Subject: Small indoor camera quadcopter

Hello,

We sell radio-controlled aircraft to pilots who fly by video goggles at home and in sports halls. They want a small ducted quadcopter that shows live video and also records it in full HD. We expect to sell 30,000 a year.

It belongs to the 75 mm class, measured diagonally between motors. Ready to fly, it should weigh no more than 80 g and fit a case pocket of 120 x 120 x 55 mm with the battery plugged in. In bursts it should lift at least four times its own weight. A charge should last three minutes of mixed flying. It flies near people and furniture, so the blades must be shielded from the sides, and it should survive a 2 m fall onto a hard floor. Use is dry, at 5 to 35 °C.

It must take the packs and modules that we already stock:
- Battery: three cells, 11.4 V, 300 mAh, 24 A lasting, 23 g, 65 x 18 mm and 10.5 to 11.5 mm thick, with an XT30 plug.
- Recorder: 28.5 mm square, holes on a 20 mm square, microSD card.
- Video transmitter: 1.5 W at 5 V, two holes on the diagonal of the same 20 mm square.
- Camera head: 19 mm wide, with M2 threads in its sides.

Spares should interchange with common ones: flight boards on a 25.5 mm square, motors on three M1.4 screws on a 6.6 mm circle, propellers on a 1 mm shaft.

Pilots should be able to set the camera anywhere from level to at least 25 degrees up, and to change battery and memory card without tools.

The craft should leave the factory for no more than 60 dollars, battery included. Frames and propellers get broken, so these must be cheap to replace. How and where the parts are made is up to you.

Regards,
Product management

The designer's answer:

## What 80 g and a 2 m fall ask for

Heights are from the floor; x points forward and y left.

- **Thrust.** Four times 80 g is 3.14 N, or 0.79 N a rotor. At the 72 g I aim for, hovering takes 0.18 N a rotor.
- **Energy.** The pack holds 11.4 V x 0.3 Ah = 12.3 kJ. With 80% used in 180 s, the average draw may be 55 W.
- **Fall.** If ducts and spokes give 20 mm, a 2 m fall stops at about 100 g on average; a springy stop peaks at twice that. The 23 g pack then pushes with 23 N, and 45 N at the peak. The 20 mm is an assumption to be tested.

## Fitting four ducts round a square board

The motors stand at ±26.5 mm in x and y, which makes the diagonal 75 mm. Everything else competes for the space between the ducts.

| Choice | Alternative | Why it loses |
|---|---|---|
| 40 mm propeller | 45 mm | Duct lips would come within 12.7 mm of the centre, but the edge of a 28.5 mm board lies at 14.25 mm |
| Board turned 45° | Board square to the craft | Its posts, 18 mm from the centre, would stand inside the lips at 15.2 mm |
| Four blades | Two similar blades | 0.79 N would need about 66,000 rpm instead of 47,000, with twice the pull at the blade root |
| One moulded frame | Carbon plate with separate ducts | More pieces and screws, and cutting time on each of 30,000 plates |
| Pack in a cage below | Pack on top | It would cover the canopy's vents and put 23 g above the rotors |

The modules don't fit side by side, so they are stacked. The pack's top is at 11.8 mm, the flight board at 19.1, the recorder at 25.6 and the transmitter at 30.9. The canopy ends at about 46 mm.

## Ducts that guard the blades and clear the board

The duct bore is 20.7 mm in radius at its foot, so the tips have at least 0.7 mm. The wall is 0.8 mm and the lip flares to 22.3 mm. The rim stands at 23.2 mm outside and sinks 4 mm toward the centre, below the board's upper face and wire pads. The blade tips stand above the rim there, facing the canopy and the gaps between ducts.

Four forked spokes carry each motor. At full thrust each takes 0.9 / 4 = 0.225 N. Taken as a cantilever, a spoke sees 0.225 N x 12 mm over a 2.3 x 1.25 mm section, or about 5 MPa. Polypropylene yields at about 30 MPa, so it bears that easily, and it bends in a crash. Polycarbonate would be a third heavier for the same shape.

## Torque at 50,000 rpm

| Per rotor | Needed | Motor gives |
|---|---|---|
| Hover, about 22,000 rpm | 1.25 mN m | 5.3 mN m lasting, at 5 A |
| Full throttle, 50,000 rpm | 6.4 mN m | 6.4 mN m for 5 s, at 6 A |

I estimate 0.9 N at full throttle. The torques only just match there, so a thrust stand must confirm the speed; the 0.79 N target needs 5.6 mN m. The shaft power is 6.4 mN m x 5,236 rad/s = 34 W. The propeller sits directly on the shaft, with no gearing.

The outer-rotor motor has nine teeth and twelve magnets. At top speed its field alternates at 5 kHz, hence 0.2 mm sheets. The air gap is 0.15 mm, so bearing bore and stator seat are turned in one chucking. Two 1 x 3 x 1 mm flanged bearings stand 4 mm apart between centres. Thrust pulls the rotor up against a washer and clip under the lower bearing, whose flange rests on a shoulder.

## Holding the pack without a strap

The pack slides in from behind onto two bands. A foam pad under the cross bar is squeezed 1.5 mm by an 11 mm pack, and 1.0 to 2.0 mm over the thickness range. I estimate 9 N of pressure, and about as much friction.

Two fins under the front ducts stop the pack. In the fall each takes 11.5 N on average, 6.3 mm below its root: 72 N mm over 4.1 mm³, or 18 MPa. The peak of 35 MPa is above the yield, so the fins' roots must be thicker or longer. Rearward, only friction holds.

## Camera, canopy and stack

Two M2 screws clamp the camera between the canopy's cheeks. It tilts from 0 to 30 degrees and needs no other part. A fixed wedge would be simpler but gives one angle. The lens stays 11 mm behind the front of the ducts.

A bracket on the four board posts carries the recorder and takes the canopy's three screws. Two side screws alone would form a hinge, so the third sits under the tail. The bracket also squeezes the board's silicone grommets from 4.0 to 3.6 mm. The transmitter stands on 4 mm spacers with air on both sides.

## Materials and processes at 30,000 a year

| Piece | Material | Process | What it asks of the shape |
|---|---|---|---|
| Frame, canopy | PP | injection moulding | drafted walls; leaning parting steps on the frame |
| Stack bracket | PA6 | injection moulding | flat parting, side cores for the lugs |
| Propellers, two hands | PA6 | injection moulding | blades at least 0.8 mm thick at mid-chord |
| Motor base, bell cap | aluminium 6061-T6 | turning, then milling | fits reached in one chucking |
| Flux ring | mild steel S235 | turning from tube | plain ring |
| Lamination | electrical steel NO20, as M270-35A but rolled to 0.2 mm | stamping | notch for stacking |
| Shaft | stainless 420 | cut and rolled from wire, hardened, ground | one diameter for every fit |
| Card guard | stainless spring steel 301 | stamping | bends across the grain |
| Flight board | FR4 | six-layer board | open notches for grommets |

The cost aim settles the moulded frame and the pushed-on propellers: both spares are single mouldings. Our moulder fills polycarbonate no thinner than 1 mm, so nylon gives the lighter blade.

Bearings, magnets, wire, screws, grommets, plugs, pack and video modules are bought.

## Power and wires

At full throttle the craft draws 175 W, or 15.4 A of the pack's 24 A. The processor limits each motor to 7.1 V. A step-down converter makes 5 V; a linear regulator would burn 6.4 V x 0.6 A = 3.8 W.

Three twisted wires run from each motor under the duct and up through the flight board, where they are soldered. They carry up to 6 A, well above the catalogue rating of plugs small enough to fit there, which could overheat or drop a motor in flight. The XT30 pair draws out behind the ducts to be mated, then tucks in between them.

## Assembly and service

1. Fit the foam pad, then the finished motors, each with three screws from below.
2. Set the board with its grommets on the posts, leading the motor wires up through it, and solder them on top.
3. Screw on the bracket, then recorder, card guard and transmitter.
4. Screw the camera into the canopy, connect it and fit the canopy.
5. Press on the propellers by hand of rotation and slide in the pack.

With the pack out, three screws free the canopy. Its camera cable is long enough for it to lie beside the stack.

## Check against the brief

| Target | Verdict |
|---|---|
| 75 mm class | Met |
| 80 g | Not shown: 72 g is the aim; pieces, cables and the flight board's parts have to be added up |
| 120 x 120 x 55 mm | Met: 98 wide, about 105 long with leads tucked in, 46 high |
| Four times its weight | To be tested; 3.6 N / 0.71 N = 5.1 estimated |
| Three minutes | To be tested against 55 W average |
| Blades shielded from the sides | Not met in full: closed on the outer sides; open from above, between the spokes from below, and toward the canopy and the gaps between ducts, where the rim is low |
| 2 m fall | Missed on the tail, where the pack can slide out, and on the nose, where the fins would yield; otherwise to be tested |
| Dry, 5 to 35 °C | To be tested; impact when cold matters most |
| Live video, full HD recording | Recorder rated 1080p60; picture and radio link to be tested |
| Stocked modules, common spares | Met on the stated patterns and sizes; grip of other makes of propeller on the 0.99 mm shaft to be tested |
| Tilt to 25° | Met, 0 to 30°; grip to be tested |
| Pack and card without tools | Pack met; card guard to be tested |
| 60 dollars | Not costed: pieces, modules, labour and the spare frames and propellers must be priced before release; served by the one-piece frame, moulded propellers and bought modules |

Trade-offs, and what they leave open:
- Full throttle is a 5 s rating. Nothing in the model ends it yet; the processor must then fall back to 5 A.
- The bearings have no seals.
- The card guard's lip overlaps the card only where it begins to curve away. Its straight part must reach lower.
- Soldered wires make motors slower to change, and a broken frame too, with twelve joints to undo. I have yet to ask product management whether that counts as cheap to replace; if not, plugs rated for 6 A need room.

What must change:
- A fall onto the tail can slide the pack out rearward, since 9 N of friction is less than 23 N. A catch behind the pack, opened by finger, must take the 45 N peak. Its shape has to be worked out: the pack's leads leave there, and a tongue moulded on the cage would lie under the rear web and need a side core.
- Fingers can reach the blades in the gaps between ducts. The rim must stand above the tips there and stay low only beside the board; the room left for the battery plug has to be worked out.
- Badly tucked battery leads could reach the rear blades. A clip on the frame must hold them below the rims. Its place depends on the room found for the plug.

The model below still lacks all three, the stronger fins and the card guard's deeper lip, and I won't release it for tooling without them.

design.py (build123d, millimetres) builds the pieces and their assembly, and ends with product, the parts list, where each made piece names the folder of its shop programs. Its other words: bodies: what moves as one, the first standing still; joins: how the copies of a body hold; joints: a tree, each at 0 in the pose drawn; holds_by: the pair that keeps a setting, or hand, or load; flexible: thin and springy; stops: copies that meet at the end of a range; cables: drawn only; order: each copy with the way it comes from, and how far; show: about six seconds of the product at work; in_place: wound, tied or threaded where it sits; yearly: how many are made in a year; spec: the ratings, loads, sizes and flows of such a product; turn: leaves its place by turning; drives: what moves each axis; balances: it walks, flies, swims or balances; tolerances: datums, sizes and fits that matter, by piece. Part 1 of 2:

FILE: design.py
"""75 mm ducted FPV quadcopter with a recording camera. x forward, y left, z up."""

from functools import cache
from math import cos, hypot, radians, sin, sqrt, tan

from build123d import *


# Layout
ARM = 26.5  # motor axes from the centre, in x and y
POST_R = 25.5 / sqrt(2)  # whoop board pattern, 25.5 square, turned 45 degrees
SIDES = (0, 90, 180, 270)
M2_HOLE_D = 2.2
BOTTOM = (Align.CENTER, Align.CENTER, Align.MIN)

# Frame: ducts
DUCT_R, DUCT_WALL, DUCT_FLARE, DUCT_DRAFT = 20.7, 0.8, 0.8, 0.1
DUCT_TOP, DUCT_H, FLARE_H, LIP_H = 23.2, 6.2, 2.7, 0.7
LIP_R = DUCT_R + DUCT_WALL + DUCT_FLARE
DUCT_DIP = 4  # the ring sinks toward the flight board
RAMP, REAR_RAMP = 90, 140  # degrees of ring over which it rises again
INWARD = 225
# Frame: spokes and motor seats
SEAT_Z, SEAT_T, SEAT_D, SEAT_BORE = 8, 1.4, 10, 3.4
SPOKE_T, SPOKE_SAG = 1.3, 0.6
SPOKE_EDGE = [(4, 2.9), (6.3, 1.7), (9, 1.15), (13, 1.1), (16.5, 1.9), (18.7, 3.7), (19.8, 6), (20.3, 8.6)]  # radius, half width
FORK_APEX, FORK_END, FORK_HALF = 15.4, 20.2, 2.3
ROOT_SLOT_W, ROOT_SLOT_L, ROOT_SLOT_R = 0.9, 1.7, 6.3
KEEL_W, KEEL_H, KEEL_FROM, KEEL_TO = 0.9, 0.4, 7.8, 14.8  # the rib under each spoke
MOTOR_PCD, MOTOR_SCREW_D, SEAT_HOLE_D = 6.6, 1.4, 1.5  # three M1.4 on 6.6, the whoop motor standard
# Frame: webs and posts
WEB_H, WEB_T, WEB_STEP, WEB_RIM_R = 2.9, 1.1, 0.15, 21.9
BRIDGE_Y, BRIDGE_R, CROSS_Y, CROSS_R, ARM_Y = 35.5, 16, 27.1, 6.5, 18.2
POST_D, POST_FOOT, POST_TOP, POST_ROOM_D = 5.4, 15, 17.7, 6.6
GUSSET_L, GUSSET_DRAFT = 6, 1  # arms and rib run down to the post's foot, under the grommet's room
PIN_D, PIN_TOP, PILOT_D = 2.8, 21.3, 1.1
# Frame: battery cage and light strip clips
PACK_L, PACK_W, PACK_H, PACK_X = 65, 18, 11, -2
CAGE_WALL, CAGE_PLAY, CAGE_DRAFT, BAND_T, BAND_W = 0.8, 0.35, 0.6, 0.8, 3.5
CAGE_X, BAND_X = 1.5, 6.9  # the rear band stands 1.5 forward, so that a Micro-USB plug of the full 10.6 x 8.5 passes it
LEG_DRAFT = 3  # the mould's halves shut on each other flush with the legs' edges
RAIL_T, ARCH_Z, HAUNCH_X, SHOULDER_X = 1, 8.6, 11.2, 14.6
BUMPER_L, BUMPER_W, BUMPER_H, BUMPER_SQUEEZE = 7, 20, 5, 1.5  # a foam pad under the cross bar presses packs of 10.5 to 11.5 on the bands
BAR_T, BAR_SLOT, BAR_LIP_H, BAR_DRAFT = 1.2, 6, 2, 1  # the cross bar is a pocket, and the pad is wedged between its lips and its legs
BAR_W = BAR_SLOT + 2 * CAGE_WALL
PACK_TOP = BAND_T + PACK_H
BAR_Z = PACK_TOP + BUMPER_H - BUMPER_SQUEEZE
FIN_X, FIN_Z, FIN_T, FIN_FOOT_L, FIN_ROOT_L = PACK_X + PACK_L / 2 + 0.2, 8.6, 1.2, 2, 5.5  # the pack's front stop hangs from the two front ducts
CLIP_X, CLIP_W, CLIP_Y, CLIP_Z, CLIP_H, CLIP_SLOT, CLIP_DEPTH = -45.7, 2.8, 9.6, 16.4, 2.9, 1, 2.4

# Propeller
PROP_D, HUB_D, HUB_WALL, HUB_FLAT_D, HUB_FLAT_H, BOSS_D = 40, 10, 1, 4, 0.25, 3.2
BOSS_Z, HUB_Z, WAIST_Z, GRIP_TOP, DOME_Z, PROP_TOP = 17, 18.4, 21, 22.8, 24.2, 27.5
SHAFT_D, PROP_RELIEF_D = 1, 1.2
GROUND_D, GROUND_LIMITS = SHAFT_D - 0.01, (-0.003, 0.002)  # the shaft is ground from end to end, and slides through the 1 mm bores of its bearings
GRIP_D, GRIP_LIMITS = GROUND_D - 0.03, (-0.05, 0.01)  # a push fit on the plain 1 mm shaft of whoop motors, tight at both limits
# radius, trailing edge y and z, leading edge y and z, camber, thickness
BLADE = [(2.6, -2.1, 19, 3, 23.3, 0.4, 1.2), (5.6, -1.7, 19.1, 5.1, 23.3, 0.55, 1), (9, -1.2, 19.2, 6.2, 22.9, 0.6, 0.9),
         (13, -0.6, 19.4, 6.2, 22.2, 0.5, 0.85), (17, -0.2, 19.7, 5.3, 21.5, 0.4, 0.8), (20.5, 0.1, 19.8, 3.4, 20.7, 0.2, 0.8)]
BLADE_SECTION = [(0, 0.5), (0.15, 0.9), (0.5, 1), (0.85, 0.95), (1, 0.7)]  # shares of chord and thickness, from the tapered tail to the round nose; as thin as the mould fills

# Canopy: x, then crown z, and y, z of the rail, the valley and the shoulder, and y at the hem
CANOPY_WALL, HEM_Z = 0.9, 19
CANOPY = [
    (-36, 32.6, 4.2, 34.6, 4.5, 31.5, 4.7, 28, 5.0),
    (-26, 34.0, 4.7, 35.7, 5.0, 32.5, 5.2, 28.5, 5.5),
    (-20, 35.2, 5.8, 36.8, 6.2, 33.5, 6.6, 29, 7.0),
    (-14, 36.6, 7.5, 37.8, 8.2, 34.6, 9.9, 30.5, 10.7),
    (-8, 38.1, 9.1, 38.9, 10.0, 35.6, 14.6, 32.8, 16.6),
    (-3, 39.4, 9.8, 40.0, 10.9, 37.0, 19.2, 34.8, 24.0),
    (0, 40.2, 10.0, 40.7, 11.1, 37.8, 19.9, 35.8, 25.3),
    (3, 41.1, 10.0, 41.4, 11.1, 38.3, 18.6, 37.0, 24.3),
    (7, 42.3, 10.1, 42.2, 11.1, 38.6, 15.9, 36.2, 20.4),
    (12, 43.6, 10.3, 43.1, 10.9, 38.6, 12.9, 34.0, 15.2),
    (17, 44.4, 10.4, 43.7, 10.7, 38.6, 11.2, 33.0, 12.0),
    (23, 44.8, 10.4, 43.9, 10.6, 38.6, 10.7, 33.0, 11.0),
    (28, 44.4, 9.3, 43.2, 10.3, 38.6, 10.6, 33.0, 11.0),
    (32, 45.3, 9.2, 44.7, 10.3, 38.6, 10.8, 33.0, 11.2),
    (37, 45.9, 9.5, 45.5, 10.5, 38.6, 10.9, 33.0, 11.3),
]
BLENDS = (0.3, 0.26, 0.2)  # share of each facet that the round at rail, valley and shoulder takes
HEM = [(-37, 34.8), (-27, 32.2), (-20, 29.6), (-9, 29.4), (-6, 27.6), (-3.4, 22.4), (-1.5, 21.3), (1.5, 21.3), (4, 23.2), (7.5, 27), (12, 29.8), (18, 29.8), (27, 29), (38, 28.4)]  # lower edge, x and z
NOSE = [(34.3, 27), (34.2, 31), (33.4, 38), (32.7, 47)]  # front edge of the cheeks, x and z
BROW = [(30.5, 0), (31.3, 4), (34, 8.3)]  # front edge of the hood, x and y
TAIL = [(-25.7, 0), (-26.6, 2), (-30, 3), (-34.2, 3.7)]  # notch between the tail points
# Windows of the left half: each is a few curves from corner to corner, x and y
WINDOWS = [
    [[(-21.7, 3.8), (-15.5, 5.7), (-7.2, 7.4)], [(-7.2, 7.4), (-8.4, 5.2)], [(-8.4, 5.2), (-15.5, 4.2), (-21.7, 3.8)]],
    [[(-3.7, 8), (-0.5, 8.3), (2.7, 7.6)], [(2.7, 7.6), (-0.5, 6.1), (-2.5, 6.2)], [(-2.5, 6.2), (-3.7, 8)]],
    [[(2.4, 1.3), (6.6, 4.1), (10, 4.5), (13.9, 1.4)], [(13.9, 1.4), (2.4, 1.3)]],
    [[(13.8, 3.9), (18, 5.2), (22.5, 5.3), (26.4, 4.6)], [(26.4, 4.6), (27.2, 1.7)], [(27.2, 1.7), (18.5, 1.6), (13.8, 3.9)]],
    [[(13.8, 8.6), (17.9, 7.1), (21.5, 7.2), (26, 8.5)], [(26, 8.5), (21, 9.2), (17, 9.2), (13.8, 8.6)]],
    [[(-10.2, 10.6), (-6.5, 10.7), (-3, 11.4), (-0.8, 13.9)], [(-0.8, 13.9), (-3, 17.3)], [(-3, 17.3), (-10.2, 10.6)]],
    [[(3.2, 12.1), (9.4, 12.2)], [(9.4, 12.2), (7.4, 14.8), (4.4, 17.8)], [(4.4, 17.8), (3.5, 17.8)], [(3.5, 17.8), (3.3, 15.8), (2.4, 13.9)], [(2.4, 13.9), (3.2, 12.1)]],
]
WINDOW_R = 0.3
# Raised ribs along the top: x, y, half width, height
SPINE = [(-1.6, 0, 0.5, 0.05), (0, 0, 1.1, 0.8), (3, 0, 0.9, 0.7), (9, 0, 0.9, 0.75), (15, 0, 1, 0.85), (21, 0, 1.05, 0.95), (25.3, 0, 1.1, 1.1), (27.6, 0, 0.6, 0.05)]
RIB = [(-3, 3, 0.4, 0.05), (2, 4.2, 0.9, 0.4), (7, 5.6, 0.9, 0.45), (12, 6.2, 0.9, 0.45), (17, 6.25, 0.7, 0.45), (22, 6.4, 0.65, 0.45), (25.8, 6.6, 0.5, 0.05)]
CREASE = [(26.6, 4.5, 0.4, 0.05), (27.6, 5.7, 0.7, 0.35), (28.9, 6.9, 0.7, 0.35), (30.3, 7.9, 0.4, 0.05)]
SHOULDER_LIP = [(-11.6, 10.5, 0.4, 0.05), (-8.8, 12.7, 0.7, 0.3), (-5.8, 15.6, 0.8, 0.4), (-3, 18.2, 0.9, 0.45), (-0.3, 18.8, 0.9, 0.45), (1.7, 17.2, 0.8, 0.4), (1.3, 14.2, 0.4, 0.05)]
BROW_BEAD = [(30.2, 0, 1, 0.4), (30.9, 3.6, 1, 0.4), (32.1, 6.2, 0.8, 0.3), (32.5, 8.4, 0.5, 0.05)]
KNOBS, KNOB_SUNK = [(-0.4, 1.5), (25.4, 1.7)], 0.45  # at both ends of the spine: x and radius
SEAM_X, SEAM_Y, SEAM_W, SEAM_DEPTH = 28.9, 8.9, 0.3, 0.12  # down each cheek

# Camera and its pivot
PIVOT_X, PIVOT_Z, TILT, TILT_MOST = 24.2, 34, 15, 30
CAMERA_W, CAMERA_H, CAMERA_BACK, CAMERA_FRONT = 19, 13, -5.5, 3  # 19 mm micro camera mount
BARREL_D, BEZEL_D, BEZEL_X, LENS_X, GLASS_D, GLASS_H = 10.4, 12.4, 11, 12.4, 9, 1
CHEEK_Y, CHEEK_BOSS_D, CHEEK_BOSS_Y, CHEEK_FLAT_W, CAMERA_SCREW_L = 10.5, 5.8, 11.1, 4.2, 4
STOP_BEHIND, STOP_L, STOP_W = 4, 1.2, 2.6  # the camera lies level against this lug
FOOT_Y, FOOT_Z, FOOT_PAD_D = 23.5, 23.7, 3.4
TAIL_X, TAIL_Y, TAIL_Z, TAIL_BOSS_D, TAIL_PILOT_L = -21.6, -2.7, 31, 3, 3.4  # a third screw, from below, keeps the canopy from rocking

# Flight board and grommets
BOARD_W, BOARD_T, BOARD_Z, BOARD_TURN = 28.5, 1, 19.1, 45
EAR_R, NOTCH_D, NOTCH_MOUTH, GROMMET_D, GROMMET_H = 2.7, 3.5, 2.8, 4.6, 4  # the bracket squeezes the grommets by a tenth
# Motor pads, three holes in a row: u and v on the board, and the row's turn
PADS_OUT, PADS_ALONG, PAD_PITCH = 12.3, 6, 1.4
MOTOR_PADS = [(PADS_OUT, PADS_ALONG, 90), (PADS_ALONG, PADS_OUT, 0), (-PADS_OUT, -PADS_ALONG, 90), (-PADS_ALONG, -PADS_OUT, 0)]
BATTERY_PADS, BATTERY_HOLE_D = [(-3.4, 12.4), (-0.4, 12.4)], 1.6  # plus and minus
VIDEO_PADS, WIRE_HOLE_D = [(13.2, -8 + 1.4 * k) for k in range(7)], 0.6
ANTENNA_PAD = (8.4, -13.1)

# Stack bracket, recorder and video transmitter
BRACKET_Z, BRACKET_T, BRACKET_W, BRACKET_FOOT_D = 22, 1, 3.4, 4.2
LUG_Y, LUG_T, LUG_D = 22.3, 2.8, 3
TOWER_D, TOWER_BORE, TOWER_TOP_T, TOWER_DRAFT = 4.4, 2.9, 1.2, 0.6
CRADLE_T, CRADLE_WALL, CRADLE_Y, CRADLE_Z, CRADLE_PINCH = 1.1, 0.9, 0.45, 28.8, 0.08  # a fork on the tower grips the video antenna
SPACER_R, SPACER_D, SPACER_PILOT, RECORDER_SCREW_D = 20 / sqrt(2), 3.9, 1.35, 1.7  # 20 x 20 stack pattern
RECORDER_W, RECORDER_T, RECORDER_Z, CHIP_W, CHIP_H = 28.5, 1.1, 25.6, 13, 1.4
RECORDER_TOP = RECORDER_Z + RECORDER_T
CARD_L, CARD_W, CARD_T, CARD_PROUD = 15, 11, 0.8, 1  # microSD
GUARD_T, GUARD_R, GUARD_EYE, GUARD_LIP_W, GUARD_LIP_H, GUARD_BAR_V, GUARD_BAR_W = 0.2, 0.8, 2.2, 5, 1.6, 6.9, 1.5
GUARD_TAB_L, GUARD_TAB_RISE = 3, 30  # the lip turns out and up: a lead-in for the card, and a tab for the finger
SH_L, SH_W, SH_H = 4.25, 7, 2.9  # JST SH, five poles, side entry (SM05B-SRSS-TB)
STANDOFF_D, STANDOFF_H, VTX_L, VTX_W, VTX_T, VTX_EAR_D = 4, 4, 18, 13, 0.8, 4.4  # the transmitter stands clear of the recorder, with air on both sides
VTX_Z = RECORDER_TOP + GUARD_T + STANDOFF_H
VTX_SCREW_L = 9  # the tips end inside the bracket's bosses, clear of the flight board's parts
ANTENNA = [(-VTX_L / 2 + 3, 4, VTX_Z + VTX_T + 0.9), (-13.5, 3.6, 32.2), (TAIL_X, CRADLE_Y, CRADLE_Z), (-35, 0, 26)]
ANTENNA_D, FERRULE_D, FERRULE_L, TIP_D, TIP_L, TIP_DROOP = 1.8, 2.6, 2.6, 2.2, 12.4, 16

# Motor 1102: heights from the seat's top
MOTOR_Z = SEAT_Z + SEAT_T
BASE_D, BASE_T, SCALLOP_D, SCALLOP_R = 9.4, 1.7, 4, 5.2
STEP_D, STATOR_Z, TUBE_D, TUBE_TOP, POCKET_D, POCKET_H = 4.8, 2.6, 3.96, 4.9, 4.2, 0.5
BEARING_D, BEARING_H, FLANGE_D, FLANGE_T, RACE_D = 3, 1, 3.8, 0.3, 1.7  # F681
BALL_D, BALL_PCD, RACEWAY_R = 0.5, 2, 0.28  # the balls are drawn as one ring, with the outer race
BEARING_SEAT_D, LEAD_IN = BEARING_D - 0.01, 0.1
STATOR_D, STATOR_BORE, YOKE_D, TEETH, TOOTH_W, SHOE_T, SLOT_W = 11, 4, 5.4, 9, 1, 0.5, 0.9
LAMINATION_T, LAMINATIONS = 0.2, 10  # thin strip, for 5 kHz at top speed
STACK_NOTCH_D, INSULATION_T = 0.6, 0.08  # the notch lines the sheets up on the bonding pin
STACK_H = LAMINATION_T * LAMINATIONS
BELL_D, RING_Z, RING_H = 13.5, 2.2, 3.1
RING_BORE = 12.3  # a wall of 0.6 carries the magnets' flux below the steel's knee
POLES, MAGNET_W, MAGNET_H, AIR_GAP, GLUE = 12, 1.95, 2.5, 0.15, 0.02
COMB_H, COMB_SLOT = 0.5, 2  # teeth on the cap's spigot space the magnets
WASHER_D, WASHER_T, RETAINER_D, RETAINER_T, GROOVE_D, GROOVE_W = 1.7, 0.3, 2, 0.2, 0.8, 0.24  # DIN 6799 0.8
END_PLAY = 0.2  # more than the 0.16 by which the stack from cap to clip can stray; the shaft is pressed in to a stop on the press
RETAINER_Z = POCKET_H - FLANGE_T - WASHER_T - END_PLAY - RETAINER_T
CAP_Z = RING_Z + RING_H
CAP_RECESS_D, SPIGOT_H, CAP_UNDER, CAP_T, CAP_CHAMFER, CAP_BOSS_D = 11.6, 0.4, 0.2, 1, 0.5, 3
CAP_BORE, CAP_LIMITS, CAP_BOSS_TOP = GROUND_D - 0.015, (0, 0.007), BOSS_Z - MOTOR_Z - CAP_Z  # drilled small and broached to size: a press fit on the ground shaft
VENTS, VENT_IN, VENT_OUT, VENT_SPOKE, VENT_R = 9, 3, 5.7, 0.7, 0.55
SHAFT_L, SHAFT_Z = 16, -1

# Power plug (XT30), and the small plugs
XT30_W, XT30_H, XT30_SHROUD, XT30_GRIP, XT30_NOSE, XT30_PITCH, XT30_CUP, XT30_RIM = 10.2, 5.2, 10, 6.4, 6, 5, 2.2, 0.7
XT30_CUP_D, SLEEVE_L, LEAD_D, PIGTAIL_D = 2.6, 5.5, 2.3, 1.8  # silicone wire: 18 AWG on the pack, 20 AWG on the craft
XT30_PLACE = Location((-29.6, 0, PACK_TOP + XT30_H / 2 + 0.3), 172)
KEY_PLACE, KEY_PITCH = Location((20.2, -15.6, 26.2), -100), 1.25  # Molex PicoBlade
LEAD_BEND_R, LEAD_RISE = 4.4, 5  # the motor leads bend, then rise straight to the flight board
BALANCE_PITCH, BALANCE_H = 2.5, 4  # JST XH
BALANCE_PLACE = Location((-19, -17, BALANCE_H / 2))
RX_ANTENNA, RX_ANTENNA_D = [(17.5, -2.5, 14), (21.5, -4.4, 12.7), (25.6, -7.8, 12.6), (27.6, -11.4, 10.2), (27.2, -14.4, 6.6), (24.6, -17, 3.6)], 1.2


def polar(r, angle):
    return r * cos(radians(angle)), r * sin(radians(angle))


def point(place, x=0.0, y=0.0, z=0.0):
    return (place * Location((x, y, z))).position


def on_board(u, v, z):
    """A point given along the edges of the flight board and the recorder."""
    return point(Location((0, 0, z), BOARD_TURN), u, v)


def rim_z(angle, ramp):
    """Height of a duct's top edge, at an angle from the line to the frame's centre."""
    s = min(abs(angle) / ramp, 1)
    return DUCT_TOP - DUCT_DIP * (1 - s * s * (3 - 2 * s))


def radial_plane(angle):
    return Plane(origin=(0, 0, 0), x_dir=(*polar(1, angle), 0), z_dir=(*polar(1, angle - 90), 0))


def round_duct(section, ramp):
    """section(top), carried round the front left duct's axis at the height of the rim."""
    with BuildPart() as body:
        for angle in range(-RAMP, ramp + 1, 10):
            with BuildSketch(radial_plane(INWARD + angle)):
                add(section(rim_z(angle, RAMP if angle < 0 else ramp)))
        loft()
        with BuildSketch(radial_plane(INWARD + ramp)):
            add(section(DUCT_TOP))
        revolve(axis=Axis.Z, revolution_arc=360 - RAMP - ramp)
    return body.part


def ring_section(top):
    inner, outer, foot = DUCT_R + DUCT_DRAFT, DUCT_R + DUCT_DRAFT + DUCT_WALL, top - DUCT_H
    with BuildSketch(mode=Mode.PRIVATE) as section:
        with BuildLine():
            wall = Polyline((outer, top - FLARE_H - LIP_H), (DUCT_R + DUCT_WALL, foot), (DUCT_R, foot), (inner, top - FLARE_H))
            bell = TangentArc(wall @ 1, (LIP_R - DUCT_WALL, top), tangent=wall % 1)
            lip = Polyline(bell @ 1, (LIP_R, top), (LIP_R, top - LIP_H))
            TangentArc(wall @ 0, lip @ 1, tangent=-(wall % 0))
        make_face()
    return section.sketch


def spoke_line(top, lift):
    """Three points of a spoke's underside, raised by lift: from the seat to the middle of the ring's wall."""
    start, end = Vector(SEAT_D / 2 - 0.6, SEAT_Z + lift), Vector(DUCT_R + DUCT_WALL / 2, top - DUCT_H + 0.4 + lift)
    return start, (start + end) / 2 - Vector(0, SPOKE_SAG), end


def spoke_section(top):
    under, over = spoke_line(top, 0.05), spoke_line(top, SPOKE_T)
    with BuildSketch(mode=Mode.PRIVATE) as section:
        with BuildLine():
            ThreePointArc(*under)
            ThreePointArc(*over)
            Line(under[0], over[0])
            Line(under[2], over[2])
        make_face()
    return section.sketch


def bowl_section(top):
    """All above the middle of the spokes and inside the middle of the ring's wall."""
    floor, wall = spoke_line(top, SPOKE_T / 2), DUCT_R + DUCT_DRAFT + DUCT_WALL / 2
    floor = (*floor[:2], floor[2] + Vector(0.1, 0))
    with BuildSketch(mode=Mode.PRIVATE) as section:
        with BuildLine():
            ThreePointArc(*floor)
            Polyline(floor[2], (wall + 0.05, top - FLARE_H + 0.5), (LIP_R - DUCT_WALL / 3, top + 1), (floor[0].X, top + 1), floor[0])
        make_face()
    return section.sketch


@cache
def duct_bowl(ramp):
    return round_duct(bowl_section, ramp)


def at_ducts(front, rear):
    """A front left and a rear left shape about the duct's axis, at all four ducts."""
    left = [front.moved(Location((ARM, ARM))), rear.moved(Location((ARM, ARM))).mirror(Plane.YZ)]
    return left + [shape.mirror(Plane.XZ) for shape in left]


@cache
def duct(ramp):
    dish, ring = round_duct(spoke_section, ramp), round_duct(ring_section, ramp)
    with BuildSketch(mode=Mode.PRIVATE) as spoke:
        with BuildLine():
            left = Spline(*SPOKE_EDGE)
            right = Spline(*[(r, -w) for r, w in SPOKE_EDGE])
            Polyline(left @ 1, (LIP_R, SPOKE_EDGE[-1][1]), (LIP_R, -SPOKE_EDGE[-1][1]), right @ 1)
            Line(left @ 0, right @ 0)
        make_face()
        with BuildSketch(mode=Mode.SUBTRACT) as fork:
            Polygon((FORK_APEX, 0), (FORK_END, -FORK_HALF), (FORK_END, FORK_HALF), align=None)
            fillet(fork.vertices().group_by(Axis.X)[-1], 0.7)
            fillet(fork.vertices().sort_by(Axis.X)[0], 0.3)
    with BuildPart(mode=Mode.PRIVATE) as keels:
        add(dish.moved(Pos(0, 0, -KEEL_H)))
        with BuildSketch():
            with PolarLocations((KEEL_FROM + KEEL_TO) / 2, 4):
                SlotOverall(KEEL_TO - KEEL_FROM, KEEL_W)
        extrude(amount=DUCT_TOP, mode=Mode.INTERSECT)
    with BuildPart(mode=Mode.PRIVATE) as body:
        add(dish)
        with BuildSketch():
            with PolarLocations(0, 4):
                add(spoke.sketch)
        extrude(amount=DUCT_TOP, mode=Mode.INTERSECT)
        add([ring, keels.part])
        with Locations((0, 0, SEAT_Z)):
            Cylinder(SEAT_D / 2, SEAT_T, align=BOTTOM)
        with BuildSketch():
            Circle(SEAT_BORE / 2)
            with PolarLocations(MOTOR_PCD / 2, 3, INWARD - 180):
                Circle(SEAT_HOLE_D / 2)
            with PolarLocations(MOTOR_PCD / 4, 3, INWARD):
                SlotCenterToCenter(MOTOR_PCD / 2 - 0.4, SEAT_HOLE_D)
            with PolarLocations(ROOT_SLOT_R, 4):
                SlotOverall(ROOT_SLOT_L, ROOT_SLOT_W)
        extrude(amount=DUCT_TOP, mode=Mode.SUBTRACT)
    return body.part


def rim_line(ramp, drop):
    """The rim's height along the gap between two ducts: distance from the centre, and z."""
    return [(ARM + LIP_R * sin(radians(angle - 45)), rim_z(angle, ramp) - drop) for angle in range(0, 91, 10)]


@cache
def web(ramp):
    """Bridge, cross web, rib and arms in the gap on the +y side."""
    half = ARM - DUCT_R + 5
    with BuildSketch(mode=Mode.PRIVATE) as windows:
        with Locations((0, (ARM_Y + BRIDGE_Y) / 2)):
            Rectangle(2 * half, BRIDGE_Y - ARM_Y + 14)
        with Locations((ARM, ARM), (-ARM, ARM)):
            Circle(WEB_RIM_R, mode=Mode.SUBTRACT)
        for y, r in ((BRIDGE_Y, BRIDGE_R), (CROSS_Y, CROSS_R)):
            with BuildSketch(mode=Mode.SUBTRACT):
                with Locations((0, y + r)):
                    Circle(r + WEB_T)
                    Circle(r, mode=Mode.SUBTRACT)
                with Locations((0, y - WEB_T)):
                    Rectangle(2 * half, 2 * CROSS_R, mode=Mode.INTERSECT)
        with Locations((0, (POST_R + CROSS_Y) / 2 - 0.5)):
            Rectangle(WEB_T, CROSS_Y - POST_R, mode=Mode.SUBTRACT)
        with Locations((0, ARM_Y + WEB_T / 2)):
            Rectangle(2 * half, WEB_T, mode=Mode.SUBTRACT)
        with Locations((0, POST_R)):
            Circle(POST_D / 2, mode=Mode.SUBTRACT)
        corners = [v for v in windows.vertices() if ARM_Y - 1 < v.Y < BRIDGE_Y + 4 and abs(v.X) > 0.1 and not CROSS_Y < v.Y < BRIDGE_Y - 2]
        fillet(corners, 0.7)
    with BuildPart(mode=Mode.PRIVATE) as gussets:
        with BuildSketch(Plane.XY.offset(POST_TOP + 1)):
            with Locations((0, ARM_Y + WEB_T / 2)):
                Rectangle(2 * half, WEB_T - 0.02)
            with Locations((0, ARM_Y + GUSSET_L / 2 + 0.3)):
                Rectangle(WEB_T - 0.02, GUSSET_L)
        extrude(amount=POST_FOOT + 0.1 - POST_TOP - 1, taper=GUSSET_DRAFT)
        with BuildSketch(Plane.YZ):
            knee, tip = POST_R + POST_ROOM_D / 2, ARM_Y + GUSSET_L + 0.4
            Polygon((knee, POST_FOOT), (tip, POST_FOOT), (tip, POST_TOP + 1), align=None)
        extrude(amount=WEB_T, both=True, mode=Mode.SUBTRACT)
        with Locations((ARM, ARM), (-ARM, ARM)):
            Cylinder(DUCT_R + 0.1, DUCT_TOP, align=BOTTOM, mode=Mode.SUBTRACT)
    with BuildPart(mode=Mode.PRIVATE) as plate:
        with BuildSketch(Plane.YZ):
            with BuildLine():
                top, under = Spline(*rim_line(ramp, WEB_STEP)), Spline(*rim_line(ramp, WEB_STEP + WEB_H))
                Line(top @ 0, under @ 0)
                Line(top @ 1, under @ 1)
            make_face()
        extrude(amount=half, both=True)
        with BuildSketch():
            with Locations((0, (POST_R + BRIDGE_Y) / 2)):
                Rectangle(2 * half - 1, BRIDGE_Y - POST_R + 8)
            with Locations((ARM, ARM), (-ARM, ARM)):
                Circle(DUCT_R, mode=Mode.SUBTRACT)
            add(windows.sketch, mode=Mode.SUBTRACT)
        extrude(amount=DUCT_TOP, mode=Mode.INTERSECT)
        add(gussets.part)
        with Locations((0, POST_R, POST_TOP)):
            Cone(POST_ROOM_D / 2 - 0.2, POST_ROOM_D / 2, DUCT_H / 2 + 1, align=BOTTOM, mode=Mode.SUBTRACT)
            with Locations((0, 0, POST_FOOT - POST_TOP)):
                Cone(POST_D / 2 - 0.9, POST_D / 2 - 0.3, POST_TOP - POST_FOOT - 0.3, align=BOTTOM)
    return plate.part


def cage_side():
    """The cage seen from the side: two legs, an arch and the haunches that rise to the ducts."""
    rail, top, flare = PACK_TOP + RAIL_T, DUCT_TOP - DUCT_DIP - WEB_STEP, ARCH_Z * tan(radians(LEG_DRAFT))
    with BuildSketch(mode=Mode.PRIVATE) as side:
        for way in (1, -1):
            band = BAND_X + way * CAGE_X
            leg = band + BAND_W
            with BuildLine(Plane(origin=(0, 0, 0), x_dir=(way, 0, 0), z_dir=(0, 0, way))):
                FilletPolyline((0, ARCH_Z), (band - flare, ARCH_Z), (band, 0), radius=2.5)
                Polyline((band, 0), (leg, 0), (leg + flare, ARCH_Z), (SHOULDER_X - 1.4, rail + 0.6), (SHOULDER_X, rail + 1.2), (SHOULDER_X, top), (HAUNCH_X, top))
                FilletPolyline((HAUNCH_X, top), (HAUNCH_X - 1.5, rail), (0, rail), radius=1.5)
                Line((0, rail), (0, ARCH_Z))
            make_face()
    return side.sketch


def cage_half_width(z):
    return PACK_W / 2 + CAGE_PLAY + (z - BAND_T) * sin(radians(CAGE_DRAFT))


@cache
def make_frame():
    ducts = at_ducts(duct(RAMP), duct(REAR_RAMP))
    bowls = at_ducts(duct_bowl(RAMP), duct_bowl(REAR_RAMP))
    webs = [web(REAR_RAMP if angle == 90 else RAMP).rotate(Axis.Z, angle) for angle in SIDES]
    side = cage_side()
    with BuildPart() as frame:
        # battery cage
        with BuildSketch(Plane.YZ) as hoop:
            for grow, floor, mode in ((CAGE_WALL, 0, Mode.ADD), (0, BAND_T, Mode.SUBTRACT)):
                low, high = cage_half_width(floor) + grow, cage_half_width(DUCT_TOP) + grow
                with BuildSketch(mode=mode) as outline:
                    Polygon((-low, floor), (low, floor), (high, DUCT_TOP), (-high, DUCT_TOP), align=None)
                    fillet(outline.vertices().group_by(Axis.Y)[0], 0.8 + grow)
        extrude(amount=ARM, both=True)
        with BuildSketch(Plane.XZ):
            add(side)
        extrude(amount=ARM, both=True, mode=Mode.INTERSECT)
        # cross bar
        rail = PACK_TOP + RAIL_T
        with BuildSketch(Plane.XY.offset(rail)):
            Rectangle(BAR_W, 2 * (cage_half_width(PACK_TOP) + CAGE_WALL))
        extrude(amount=BAR_Z + BAR_T - rail, taper=BAR_DRAFT)
        for long, top in ((BAR_W + 1, BAR_Z - BAR_LIP_H), (BAR_SLOT, BAR_Z)):
            with BuildSketch(Plane.XY.offset(rail)):
                Rectangle(long, 2 * cage_half_width(rail))
            extrude(amount=top - rail, taper=BAR_DRAFT, mode=Mode.SUBTRACT)
        # front stop
        with BuildPart():
            wall, root = DUCT_R + DUCT_WALL - 0.02, DUCT_TOP - DUCT_H + 1
            with Locations((ARM, ARM, FIN_Z), (ARM, -ARM, FIN_Z)):
                Cone(wall - 0.1, wall, root - FIN_Z, align=BOTTOM)
                Cone(wall - FIN_T + 0.1, wall - FIN_T, root - FIN_Z, align=BOTTOM, mode=Mode.SUBTRACT)
            with BuildSketch(Plane.XZ):
                Polygon((FIN_X + 0.1, FIN_Z), (FIN_X + FIN_FOOT_L, FIN_Z), (FIN_X + FIN_ROOT_L, root), (FIN_X, root), align=None)
            extrude(amount=ARM, both=True, mode=Mode.INTERSECT)
        # clips for a light strip
        with BuildPart() as clips:
            with BuildSketch(Plane.YZ.offset(CLIP_X)):
                Polygon((CLIP_Y, CLIP_Z), (CLIP_Y + 6, CLIP_Z), (CLIP_Y + 9.5, CLIP_Z + 4.4), (CLIP_Y + 9.5, CLIP_Z + 6),
                        (CLIP_Y + CLIP_DEPTH + 0.8, CLIP_Z + 5.8), (CLIP_Y + CLIP_DEPTH, CLIP_Z + CLIP_H), (CLIP_Y, CLIP_Z + CLIP_H), align=None)
            extrude(amount=CLIP_W, both=True)
            with BuildSketch(Plane.XZ), Locations((CLIP_X, CLIP_Z)):
                Trapezoid(CLIP_W + 0.2, 7, 88, rotation=180, align=(Align.CENTER, Align.MAX))
            extrude(amount=ARM, both=True, mode=Mode.INTERSECT)
            with Locations((CLIP_X, CLIP_Y, CLIP_Z + CAGE_WALL)):
                Box(CLIP_SLOT, 2 * CLIP_DEPTH - 0.2, DUCT_H, align=BOTTOM, mode=Mode.SUBTRACT)
            mirror(about=Plane.XZ)
        add(webs)
        add(bowls, mode=Mode.SUBTRACT)
        add(ducts)
        # posts for the grommets
        with Locations((0, 0, POST_TOP)), PolarLocations(POST_R, 4):
            Cone(PIN_D / 2 + 0.03, PIN_D / 2 - 0.03, PIN_TOP - POST_TOP, align=BOTTOM)
            with Locations((0, 0, -0.3)):
                Cone(PILOT_D / 2 - 0.03, PILOT_D / 2 + 0.03, PIN_TOP - POST_TOP + 0.3, align=BOTTOM, mode=Mode.SUBTRACT)
            with Locations((0, 0, POST_FOOT - POST_TOP)):
                Cone(PIN_D / 2, PIN_D / 2 - 0.4, 0.9, align=BOTTOM, mode=Mode.SUBTRACT)
    return frame.part


def blade_points(row):
    """Trailing edge, middle and leading edge of a blade's camber line."""
    _, y0, z0, y1, z1, camber, _ = row
    return (y0, z0), ((y0 + y1) / 2, (z0 + z1) / 2 + camber), (y1, z1)


@cache
def make_propeller_ccw():
    with BuildPart(mode=Mode.PRIVATE) as blade:
        for row in BLADE:
            camber, thick = Edge.make_spline([Vector(p) for p in blade_points(row)]), row[-1]
            with BuildSketch(Plane.YZ.offset(row[0])):
                with BuildLine():
                    back, face = (Spline(*[camber @ along + Vector(0, side * share * thick / 2) for along, share in BLADE_SECTION]) for side in (1, -1))
                    Line(back @ 0, face @ 0)
                    ThreePointArc(back @ 1, camber @ 1 + Vector(BLADE_SECTION[-1][1] * thick / 3, 0), face @ 1)
                make_face()
        loft()
        Cylinder(PROP_D / 2, PROP_TOP, align=BOTTOM, mode=Mode.INTERSECT)
    with BuildPart() as prop:
        with PolarLocations(0, 4):
            add(blade.part)
        with BuildSketch(Plane.XZ):
            with BuildLine():
                skirt = Polyline((HUB_FLAT_D / 2, PROP_TOP - HUB_FLAT_H), (HUB_FLAT_D / 2 - 0.1, PROP_TOP), (0, PROP_TOP), (0, HUB_Z), (HUB_D / 2 - 0.06, HUB_Z), (HUB_D / 2, WAIST_Z), (HUB_D / 2 - 0.05, DOME_Z - 0.6))
                TangentArc(skirt @ 1, skirt @ 0, tangent=skirt % 1)
            make_face()
        revolve(axis=Axis.Z)
        with BuildSketch(Plane.XZ):  # cored from below
            with BuildLine():
                core = Polyline((BOSS_D / 2 + 0.15, PROP_TOP - HUB_WALL - HUB_FLAT_H), (BOSS_D / 2, HUB_Z), (HUB_D / 2 - HUB_WALL - 0.1, HUB_Z), (HUB_D / 2 - HUB_WALL - 0.2, DOME_Z - 0.6))
                TangentArc(core @ 1, core @ 0, tangent=core % 1)
            make_face()
        revolve(axis=Axis.Z, mode=Mode.SUBTRACT)
        with Locations((0, 0, BOSS_Z)):
            Cone(BOSS_D / 2 - 0.1, BOSS_D / 2, HUB_Z - BOSS_Z, align=BOTTOM)
            Cylinder(GRIP_D / 2, PROP_TOP, align=BOTTOM, mode=Mode.SUBTRACT)
            Cone(GRIP_D / 2 + 0.2, GRIP_D / 2, 0.3, align=BOTTOM, mode=Mode.SUBTRACT)
        with Locations((0, 0, GRIP_TOP)):
            Cone(PROP_RELIEF_D / 2 - 0.07, PROP_RELIEF_D / 2, PROP_TOP - GRIP_TOP, align=BOTTOM, mode=Mode.SUBTRACT)
    return prop.part


def make_propeller_cw():
    propeller = make_propeller_ccw()
    with BuildPart() as prop:
        add(mirror(propeller, about=Plane.XZ, mode=Mode.PRIVATE))
    return prop.part


def canopy_row(x):
    """The canopy's row at any x, on curves that pass through the given rows and don't overshoot them."""
    k = min(max(sum(row[0] <= x for row in CANOPY) - 1, 0), len(CANOPY) - 2)
    rate = lambda i, j: (CANOPY[i + 1][j] - CANOPY[i][j]) / (CANOPY[i + 1][0] - CANOPY[i][0])

    def slope(i, j):
        p, q = rate(max(i - 1, 0), j), rate(min(i, len(CANOPY) - 2), j)
        return 2 * p * q / (p + q) if p * q > 0 else 0

    h = CANOPY[k + 1][0] - CANOPY[k][0]
    t = (x - CANOPY[k][0]) / h
    return [(1 + 2 * t) * (1 - t) ** 2 * CANOPY[k][j] + t * (1 - t) ** 2 * h * slope(k, j) + t * t * (3 - 2 * t) * CANOPY[k + 1][j] + t * t * (t - 1) * h * slope(k + 1, j) for j in range(1, 9)]


def canopy_corners(x, depth):
    """Crown, rail, valley, shoulder and hem of the left half at x, moved inward by depth."""
    def corners(at):
        crown, *v = canopy_row(at)
        return [Vector(0, crown), Vector(v[0], v[1]), Vector(v[2], v[3]), Vector(v[4], v[5]), Vector(v[6], HEM_Z)]

    here, behind, ahead = corners(x), corners(x - 1), corners(x + 1)
    facets = []
    for k in range(4):
        way = (here[k + 1] - here[k]).normalized()
        out = Vector(-way.Y, way.X)
        rake = (ahead[k] + ahead[k + 1] - behind[k] - behind[k + 1]).dot(out) / 4
        facets.append((out, depth * hypot(1, rake)))
    moved = [here[0] - Vector(0, facets[0][1] / facets[0][0].Y)]
    for corner, (a, p), (b, q) in zip(here[1:], facets, facets[1:]):
        mitre = (a + b) / (1 + a.dot(b))
        moved.append(corner - mitre * (p + q) / 2)
    return moved + [here[4] - Vector(facets[3][1] / facets[3][0].X, depth)]


def canopy_section(x, depth):
    crown, rail, valley, shoulder, hem = corners = canopy_corners(x, depth)
    half = [crown + (rail - crown) * 0.2]
    for before, corner, after, share in zip(corners, corners[1:], corners[2:], BLENDS):
        half += [corner + (before - corner) * share, corner, corner + (after - corner) * share]
    half += [hem]
    points = [(x, -p.X, p.Y) for p in half[::-1]] + [(x, p.X, p.Y) for p in half]
    spans = len(points) - 3
    arch = Edge.make_bspline(points, [0] * 3 + list(range(spans + 1)) + [spans] * 3, 3)
    return Face(Wire([arch, Edge.make_line(points[-1], points[0])]))


@cache
def canopy_body(depth):
    """The canopy as a full body, depth under its skin."""
    first, last = CANOPY[0][0] - depth, CANOPY[-1][0] + depth
    with BuildPart(mode=Mode.PRIVATE) as body:
        loft([canopy_section(first + (last - first) * k / 36, depth) for k in range(37)])
    return body.part


def under_hem(lift=0.0):
    """All below the canopy's lower edge."""
    with BuildPart(mode=Mode.PRIVATE) as block:
        with BuildSketch(Plane.XZ) as side:
            edge = [(x, z + lift) for x, z in [(-60, HEM[0][1]), *HEM, (60, HEM[-1][1])]]
            Polygon(*edge[::-1], (-60, 0), (60, 0), align=None)
            fillet([v for v in side.vertices() if HEM[0][0] < v.X < HEM[-1][0]], 2.5)
        extrude(amount=50, both=True)
    return block.part


def before_nose(back=0.0):
    """All ahead of the cheeks' front edge."""
    with BuildPart(mode=Mode.PRIVATE) as block:
        with BuildSketch(Plane.XZ):
            with BuildLine():
                edge = Spline(*[(x - back, z) for x, z in NOSE])
                Polyline(edge @ 1, (2 * ARM, NOSE[-1][1]), (2 * ARM, NOSE[0][1]), edge @ 0)
            make_face()
        extrude(amount=ARM, both=True)
    return block.part


def canopy_top(x, y):
    """The height of the canopy's skin."""
    arch = canopy_section(x, 0).edges().filter_by(GeomType.BSPLINE)[0]
    return max(hit.Z for hit in arch.intersect(Plane.XZ.offset(-y)))


def canopy_rib(rows):
    """A rounded rib that rides on the canopy's top."""
    path = [Vector(row[:2]) for row in rows]
    with BuildPart(mode=Mode.PRIVATE) as rib:
        for k, (_, _, half, high) in enumerate(rows):
            way = path[min(k + 1, len(path) - 1)] - path[max(k - 1, 0)]
            plane = Plane(origin=path[k], x_dir=(-way.Y, way.X, 0), z_dir=way)
            left, middle, right = (canopy_top(at.X, at.Y) for at in (path[k] + plane.x_dir * out for out in (-half, 0, half)))
            with BuildSketch(plane):
                with BuildLine():
                    crown = Spline((-half, left - 0.25), (0, middle + high), (half, right - 0.25))
                    Line(crown @ 0, crown @ 1)
                make_face()
        loft()
    return rib.part


def canopy_seams():
    """A fine groove down each cheek, and the flat above each pivot."""
    with BuildPart(mode=Mode.PRIVATE) as seams:
        with Locations((SEAM_X, SEAM_Y, HEM_Z + 1)):
            Box(SEAM_W, CHEEK_Y, 2 * HEM_Z, align=(Align.MIN, Align.MIN, Align.MIN))
        extrude(canopy_section(SEAM_X, SEAM_DEPTH), amount=1, both=True, mode=Mode.SUBTRACT)
        with BuildSketch(Plane.YZ.offset(PIVOT_X)):
            Polygon((CHEEK_Y + 0.05, PIVOT_Z), (CHEEK_BOSS_Y + 1, PIVOT_Z), (CHEEK_BOSS_Y + 1, PIVOT_Z + 12), (CHEEK_Y - 0.2, PIVOT_Z + 12), align=None)
        extrude(amount=CHEEK_FLAT_W / 2, both=True)
        mirror(about=Plane.XZ)
    return seams.part


def canopy_windows():
    with BuildSketch(mode=Mode.PRIVATE) as windows:
        for curves in WINDOWS:
            with BuildSketch() as window:
                with BuildLine():
                    for points in curves:
                        Spline(*points) if len(points) > 2 else Line(*points)
                make_face()
                fillet(window.vertices(), WINDOW_R)
        mirror(about=Plane.XZ)
    return windows.sketch


def side_plane(x, y, z):
    """A plane at the canopy's left or right side, facing outward."""
    return Plane(origin=(x, y, z), x_dir=(1, 0, 0), z_dir=(0, y, 0))


@cache
def make_canopy():
    skin, core, room, hem = canopy_body(0), canopy_body(CANOPY_WALL * 0.7), canopy_body(CANOPY_WALL), under_hem()
    windows, nose, seams = canopy_windows(), before_nose(), canopy_seams()
    sides = [canopy_rib(rows) for rows in (RIB, CREASE, SHOULDER_LIP)]
    ribs = [canopy_rib(SPINE), canopy_rib([(x, -y, *rest) for x, y, *rest in BROW_BEAD[:0:-1]] + BROW_BEAD), *sides, *(rib.mirror(Plane.XZ) for rib in sides)]
    with BuildPart(mode=Mode.PRIVATE) as pads:  # inside: the camera's cheeks and stop, the seats for the bracket's lugs, and the tail boss
        with BuildSketch(Plane.YZ.offset(PIVOT_X)):
            Polygon((CAMERA_W / 2 + 0.02, PIVOT_Z - 2.4), (CHEEK_BOSS_Y, PIVOT_Z - 2.4), (CHEEK_BOSS_Y, PIVOT_Z + 9), (CAMERA_W / 2 - 0.08, PIVOT_Z + 9), align=None)
        extrude(amount=2.4, both=True)
        with BuildSketch(Plane.YZ):
            Polygon((LUG_Y + 0.03, FOOT_Z - 3), (FOOT_Y + 1, FOOT_Z - 3), (FOOT_Y, FOOT_Z + 6), (LUG_Y - 0.07, FOOT_Z + 6), align=None)
        extrude(amount=BRACKET_W / 2 + 1.2, both=True)
        mirror(about=Plane.XZ)
        with BuildSketch(Plane.XY.offset(PIVOT_Z + CAMERA_H / 2)), Locations((PIVOT_X - STOP_BEHIND, 0)):
            Rectangle(STOP_L, STOP_W)
        extrude(amount=5, taper=-1.5)
        with Locations((TAIL_X, TAIL_Y, TAIL_Z)):
            Cone(TAIL_BOSS_D / 2, TAIL_BOSS_D / 2 + 0.1, 8, align=BOTTOM)
        add(core, mode=Mode.INTERSECT)
    with BuildPart() as canopy:
        add(skin)
        add(seams, mode=Mode.SUBTRACT)
        add(ribs)
        for x, radius in KNOBS:
            with Locations((x, 0, canopy_top(x, 0) - KNOB_SUNK)):
                Sphere(radius, arc_size1=0, align=BOTTOM)
        add(room, mode=Mode.SUBTRACT)
        add(pads.part)
        add(hem, mode=Mode.SUBTRACT)
        add(nose, mode=Mode.SUBTRACT)
        with BuildSketch(Plane.XY.offset(FOOT_Z)):
            add(windows)
            for points, beyond in ((BROW, 2 * ARM), (TAIL, -2 * ARM)):
                with BuildLine():
                    edge = Spline(*[(x, -y) for x, y in points[:0:-1]], *points)
                    Polyline(edge @ 1, (beyond, points[-1][1] + 2), (beyond, -points[-1][1] - 2), edge @ 0)
                make_face()
        extrude(amount=ARM, mode=Mode.SUBTRACT)
        for side in (1, -1):
            with Locations(side_plane(PIVOT_X, side * (CHEEK_Y - 0.3), PIVOT_Z)):
                Cone(CHEEK_BOSS_D / 2, CHEEK_BOSS_D / 2 - 0.3, CHEEK_BOSS_Y - CHEEK_Y + 0.3, align=BOTTOM)
            with Locations(side_plane(PIVOT_X, side * CHEEK_Y, PIVOT_Z)):
                Cylinder(2, 1, align=BOTTOM, mode=Mode.SUBTRACT)
                Cylinder(M2_HOLE_D / 2, 3, mode=Mode.SUBTRACT)
            with Locations(side_plane(0, side * (FOOT_Y - 0.8), FOOT_Z)):
                Cylinder(FOOT_PAD_D / 2, 0.8, align=BOTTOM)
                Cylinder(SEAT_HOLE_D / 2, 3, mode=Mode.SUBTRACT)
            with Locations(side_plane(0, side * FOOT_Y, FOOT_Z)):
                Cylinder(FOOT_PAD_D / 2 - 0.2, 1.5, align=BOTTOM, mode=Mode.SUBTRACT)
        with Locations((TAIL_X, TAIL_Y, TAIL_Z)):
            Cone(PILOT_D / 2 + 0.03, PILOT_D / 2 - 0.03, TAIL_PILOT_L, align=BOTTOM, mode=Mode.SUBTRACT)
    return canopy.part


def make_stack_bracket():
    """Stands on the four posts, carries the recorder, and takes the canopy's three screws"""
    tail, slot = Vector(TAIL_X, TAIL_Y), ANTENNA_D - CRADLE_PINCH
    with BuildPart() as bracket:
        with BuildSketch(Plane.XY.offset(BRACKET_Z)):
            Rectangle(2 * POST_R, BRACKET_W)
            Rectangle(BRACKET_W, 2 * LUG_Y)
        extrude(amount=BRACKET_T)
        with BuildSketch(Plane.XY.offset(PIN_TOP)):
            with PolarLocations(POST_R, 4):
                Circle(BRACKET_FOOT_D / 2)
            SlotCenterPoint((tail + Vector(-POST_R, 0)) / 2, tail, BRACKET_FOOT_D)
        extrude(amount=BRACKET_Z + BRACKET_T - PIN_TOP)
        with Locations((0, 0, PIN_TOP)), PolarLocations(POST_R, 4):
            Cylinder(SEAT_HOLE_D / 2, DUCT_H, align=BOTTOM, mode=Mode.SUBTRACT)
        with Locations((0, 0, BRACKET_Z)), PolarLocations(SPACER_R, 4):
            Cone(SPACER_D / 2 + 0.1, SPACER_D / 2, RECORDER_Z - BRACKET_Z, align=BOTTOM)
            Cylinder(SPACER_PILOT / 2, DUCT_H, align=BOTTOM, mode=Mode.SUBTRACT)
        # lugs for the side screws
        for side in (1, -1):
            with BuildSketch(side_plane(0, side * (LUG_Y - LUG_T), FOOT_Z)):
                Circle(LUG_D / 2)
                with Locations((0, side * (FOOT_Z - BRACKET_Z) / 2)):
                    Rectangle(LUG_D, FOOT_Z - BRACKET_Z)
                Circle(PILOT_D / 2, mode=Mode.SUBTRACT)
            extrude(amount=LUG_T)
        # tower for the tail screw, and the antenna's fork
        with BuildSketch(Plane.XY.offset(PIN_TOP)), Locations((TAIL_X, CRADLE_Y)):
            Rectangle(CRADLE_T + 0.1, slot + 2 * CRADLE_WALL + 0.2)
        extrude(amount=CRADLE_Z + slot - PIN_TOP, taper=TOWER_DRAFT)
        with BuildSketch(Plane.YZ.offset(TAIL_X)), Locations((CRADLE_Y, CRADLE_Z + slot)):
            SlotCenterToCenter(2 * slot + 0.5, slot, rotation=90)
            Rectangle(slot * 0.9, slot * 0.9, rotation=45)  # lead-in
        extrude(amount=CRADLE_T, both=True, mode=Mode.SUBTRACT)
        for diameter, top, mode in ((TOWER_D, TAIL_Z, Mode.ADD), (TOWER_BORE, TAIL_Z - TOWER_TOP_T, Mode.SUBTRACT), (SEAT_HOLE_D + 0.2, TAIL_Z, Mode.SUBTRACT)):
            with BuildSketch(Plane.XY.offset(PIN_TOP)), Locations(tail):
                Circle(diameter / 2)
            extrude(amount=top - PIN_TOP, taper=TOWER_DRAFT, mode=mode)
    return bracket.part

def board_outline():
    """The flight board, square to its own edges, with an open notch for a grommet at each corner."""
    with BuildSketch(mode=Mode.PRIVATE) as outline:
        Rectangle(BOARD_W, BOARD_W)
        with PolarLocations(POST_R, 4, 45):
            Circle(EAR_R)
            Circle(NOTCH_D / 2, mode=Mode.SUBTRACT)
            Rectangle(2 * EAR_R, NOTCH_MOUTH, align=(Align.MIN, Align.CENTER), mode=Mode.SUBTRACT)
        fillet([v for v in outline.vertices() if hypot(v.X, v.Y) < POST_R], 1)
    return outline.sketch


def make_flight_board():
    outline = board_outline()
    with BuildPart() as board:
        extrude(outline, amount=BOARD_T, dir=(0, 0, 1))
        with Locations(*BATTERY_PADS):
            Cylinder(BATTERY_HOLE_D / 2, BOARD_T, align=BOTTOM, mode=Mode.SUBTRACT)
        for u, v, turn in MOTOR_PADS:
            with Locations(Location((u, v, 0), turn)), GridLocations(PAD_PITCH, 0, 3, 1):
                Cylinder(WIRE_HOLE_D / 2, BOARD_T, align=BOTTOM, mode=Mode.SUBTRACT)
        with Locations(*VIDEO_PADS, ANTENNA_PAD):
            Cylinder(WIRE_HOLE_D / 2, BOARD_T, align=BOTTOM, mode=Mode.SUBTRACT)
    return board.part


def make_grommet():
    """As it is before it is squeezed; z = 0 on the post's shoulder."""
    with BuildPart() as grommet:
        with BuildSketch(Plane.XZ) as section:
            with Locations((PIN_D / 2, (PIN_TOP - POST_TOP - GROMMET_H) / 2)):
                Rectangle((GROMMET_D - PIN_D) / 2, GROMMET_H, align=Align.MIN)
            fillet(section.vertices().group_by(Axis.X)[-1], 0.4)
            with Locations((NOTCH_D / 2, BOARD_Z - POST_TOP)):
                Rectangle(GROMMET_D, BOARD_T, align=Align.MIN, mode=Mode.SUBTRACT)
        revolve(axis=Axis.Z)
    return grommet.part


def make_motor_base():
    with BuildPart() as base:
        with BuildSketch(Plane.XZ) as section:
            Polygon((POCKET_D / 2, 0), (BASE_D / 2, 0), (BASE_D / 2, BASE_T), (STEP_D / 2, BASE_T), (STEP_D / 2, STATOR_Z), (TUBE_D / 2, STATOR_Z),
                    (TUBE_D / 2, TUBE_TOP), (BEARING_SEAT_D / 2, TUBE_TOP), (BEARING_SEAT_D / 2, POCKET_H), (POCKET_D / 2, POCKET_H), align=None)
            chamfer([v for v in section.vertices() if v.Y > STATOR_Z + LEAD_IN or v.X < BEARING_D / 2], LEAD_IN)
        revolve(axis=Axis.Z)
        with BuildSketch():
            with PolarLocations(MOTOR_PCD / 2, 3):
                Circle(MOTOR_SCREW_D / 2)
            with PolarLocations(SCALLOP_R, 3, 180):
                Circle(SCALLOP_D / 2)
        extrude(amount=BASE_T, mode=Mode.SUBTRACT)
    return base.part


def stator_outline(skin=0.0):
    """Yoke, teeth and shoes, with a skin in the slots."""
    with BuildSketch(mode=Mode.PRIVATE) as outline:
        Circle(STATOR_D / 2)
        Circle(STATOR_D / 2 - SHOE_T - skin, mode=Mode.SUBTRACT)
        with PolarLocations(STATOR_D / 2, TEETH, 180 / TEETH):
            Rectangle(4 * SHOE_T, SLOT_W - 2 * skin, mode=Mode.SUBTRACT)
        with PolarLocations(0, TEETH):
            Rectangle((STATOR_D - SHOE_T) / 2, TOOTH_W + 2 * skin, align=(Align.MIN, Align.CENTER))
        Circle(YOKE_D / 2 + skin)
        fillet(outline.vertices(), 0.18)
    return outline.sketch


def make_lamination():
    outline = stator_outline()
    with BuildPart() as lamination:
        extrude(outline, amount=LAMINATION_T, dir=(0, 0, 1))
        Cylinder(STATOR_BORE / 2, LAMINATION_T, align=BOTTOM, mode=Mode.SUBTRACT)
        with Locations((STATOR_BORE / 2, 0)):
            Cylinder(STACK_NOTCH_D / 2, LAMINATION_T, align=BOTTOM, mode=Mode.SUBTRACT)
    return lamination.part


def make_slot_insulation():
    """Epoxy, fused on the slots and ends of the bonded stack; bore, seat and pole faces stay bare"""
    coated, bare = stator_outline(INSULATION_T), stator_outline()
    with BuildPart() as skin:
        extrude(Plane.XY.offset(-INSULATION_T) * coated, amount=STACK_H + 2 * INSULATION_T, dir=(0, 0, 1))
        Cylinder(STATOR_D / 2 - SHOE_T / 2, STATOR_D, mode=Mode.INTERSECT)
        Cylinder(STEP_D / 2 + INSULATION_T, STATOR_D, mode=Mode.SUBTRACT)
        extrude(bare, amount=STACK_H, dir=(0, 0, 1), mode=Mode.SUBTRACT)
    return skin.part


def make_winding():
    """Nine coils and the wire that runs from one to the next"""
    first, last = YOKE_D / 2 + 0.25, STATOR_D / 2 - SHOE_T - 0.35
    wide, high = TOOTH_W + 2 * INSULATION_T, STACK_H + 2 * INSULATION_T
    with BuildPart(mode=Mode.PRIVATE) as coil:
        for r, build in ((first, 0.4), (last, 0.9)):
            with BuildSketch(Plane.YZ.offset(r)):
                RectangleRounded(wide + 2 * build, high + 0.95, 0.45)
        loft()
        Box(STATOR_D, wide + 0.02, high, mode=Mode.SUBTRACT)
    with BuildPart() as winding:
        with Locations((0, 0, STACK_H / 2)), PolarLocations(0, TEETH):
            add(coil.part)
        with Locations((0, 0, -0.4 - INSULATION_T)):
            Torus(first + 0.2, 0.15)
    return winding.part


def make_flux_ring():
    with BuildPart() as ring:
        with BuildSketch():
            Circle(BELL_D / 2)
            Circle(RING_BORE / 2, mode=Mode.SUBTRACT)
        extrude(amount=RING_H)
    return ring.part


def make_magnet():
    with BuildPart() as magnet:
        with BuildSketch():
            Circle(RING_BORE / 2 - GLUE)
            Circle(STATOR_D / 2 + AIR_GAP, mode=Mode.SUBTRACT)
            Rectangle(RING_BORE, MAGNET_W, align=(Align.MIN, Align.CENTER), mode=Mode.INTERSECT)
        extrude(amount=MAGNET_H)
    return magnet.part


def vent_outline():
    """One of the bell's windows, on the x axis."""
    with BuildSketch(mode=Mode.PRIVATE) as vent:
        Circle(VENT_OUT)
        Circle(VENT_IN, mode=Mode.SUBTRACT)
        for side, edge in ((1, Align.MAX), (-1, Align.MIN)):
            with Locations(Location((0, 0), side * 180 / VENTS)), Locations((0, -side * VENT_SPOKE / 2)):
                Rectangle(BELL_D, BELL_D, align=(Align.MIN, edge), mode=Mode.INTERSECT)
        fillet(vent.vertices(), VENT_R)
    return vent.sketch


def make_bell_cap():
    """z = 0 is the shoulder that sits on the flux ring."""
    vent, top, foot = vent_outline(), CAP_UNDER + CAP_T, SPIGOT_H + COMB_H
    with BuildPart() as cap:
        with BuildSketch(Plane.XZ) as section:
            Polygon((CAP_BORE / 2, CAP_UNDER), (CAP_RECESS_D / 2, CAP_UNDER), (CAP_RECESS_D / 2, -foot), (RING_BORE / 2 - GLUE, -foot), (RING_BORE / 2 - GLUE, 0),
                    (BELL_D / 2, 0), (BELL_D / 2, top - CAP_CHAMFER), (BELL_D / 2 - CAP_CHAMFER, top), (CAP_BOSS_D / 2, top), (CAP_BOSS_D / 2, CAP_BOSS_TOP), (CAP_BORE / 2, CAP_BOSS_TOP), align=None)
            chamfer([section.vertices().group_by(Axis.X)[0].sort_by(Axis.Y)[0], section.vertices().group_by(Axis.Y)[0].sort_by(Axis.X)[-1]], LEAD_IN)
        revolve(axis=Axis.Z)
        with BuildSketch():
            with PolarLocations(0, VENTS):
                add(vent)
        extrude(amount=top, mode=Mode.SUBTRACT)
        with Locations((0, 0, -foot)), PolarLocations(CAP_RECESS_D / 2, POLES):
            Box(COMB_SLOT, COMB_SLOT, COMB_H, align=BOTTOM, mode=Mode.SUBTRACT)
    return cap.part


def make_motor_shaft():
    with BuildPart() as shaft:
        Cylinder(GROUND_D / 2, SHAFT_L, align=BOTTOM)
        chamfer(shaft.edges().filter_by(GeomType.CIRCLE), 0.1)
        with BuildSketch(Plane.XZ):
            with Locations((GROOVE_D / 2, RETAINER_Z - SHAFT_Z)):
                Rectangle(SHAFT_D, GROOVE_W, align=Align.MIN)
        revolve(axis=Axis.Z, mode=Mode.SUBTRACT)
    return shaft.part


def make_bearing_outer():
    """z = 0 is the flange's outer face."""
    with BuildPart() as ring:
        Cylinder(FLANGE_D / 2, FLANGE_T, align=BOTTOM)
        Cylinder(BEARING_D / 2, BEARING_H, align=BOTTOM)
        Cylinder(RACE_D / 2 + 0.05, BEARING_H, align=BOTTOM, mode=Mode.SUBTRACT)
        with Locations((0, 0, BEARING_H / 2)):
            Torus(BALL_PCD / 2, BALL_D / 2)
    return ring.part


def make_ring(outer, inner, high):
    with BuildPart() as ring:
        with BuildSketch():
            Circle(outer / 2)
            Circle(inner / 2, mode=Mode.SUBTRACT)
        extrude(amount=high)
    return ring.part


def make_bearing_inner():
    blank = make_ring(RACE_D, SHAFT_D, BEARING_H)
    with BuildPart() as ring:
        add(blank)
        with Locations((0, 0, BEARING_H / 2)):
            Torus(BALL_PCD / 2, RACEWAY_R, mode=Mode.SUBTRACT)
    return ring.part


def make_shaft_washer():
    return make_ring(WASHER_D, SHAFT_D + 0.05, WASHER_T)


def make_recorder_washer():
    return make_ring(4.5, M2_HOLE_D, GUARD_T)


def make_standoff():
    return make_ring(STANDOFF_D, M2_HOLE_D, STANDOFF_H)


def make_shaft_clip():
    with BuildPart() as clip:
        with BuildSketch():
            Circle(RETAINER_D / 2)
            Circle(GROOVE_D / 2, mode=Mode.SUBTRACT)
            Rectangle(RETAINER_D, 0.6, align=(Align.MIN, Align.CENTER), mode=Mode.SUBTRACT)
        extrude(amount=RETAINER_T)
    return clip.part


def make_screw(d, length):
    """Pan head with a cross recess; z = 0 under the head."""
    head, high = 1.8 * d, 0.6 * d
    with BuildPart() as screw:
        Cylinder(head / 2, high, align=BOTTOM)
        fillet(screw.edges().group_by(Axis.Z)[-1], 0.6 * high)
        Cylinder(d / 2, length, align=(Align.CENTER, Align.CENTER, Align.MAX))
        for plane in (Plane.XZ, Plane.YZ):
            with BuildSketch(plane):
                Polygon((-0.55 * d, high), (-0.1 * d, 0.2 * high), (0.1 * d, 0.2 * high), (0.55 * d, high), align=None)
            extrude(amount=0.12 * d, both=True, mode=Mode.SUBTRACT)
    return screw.part
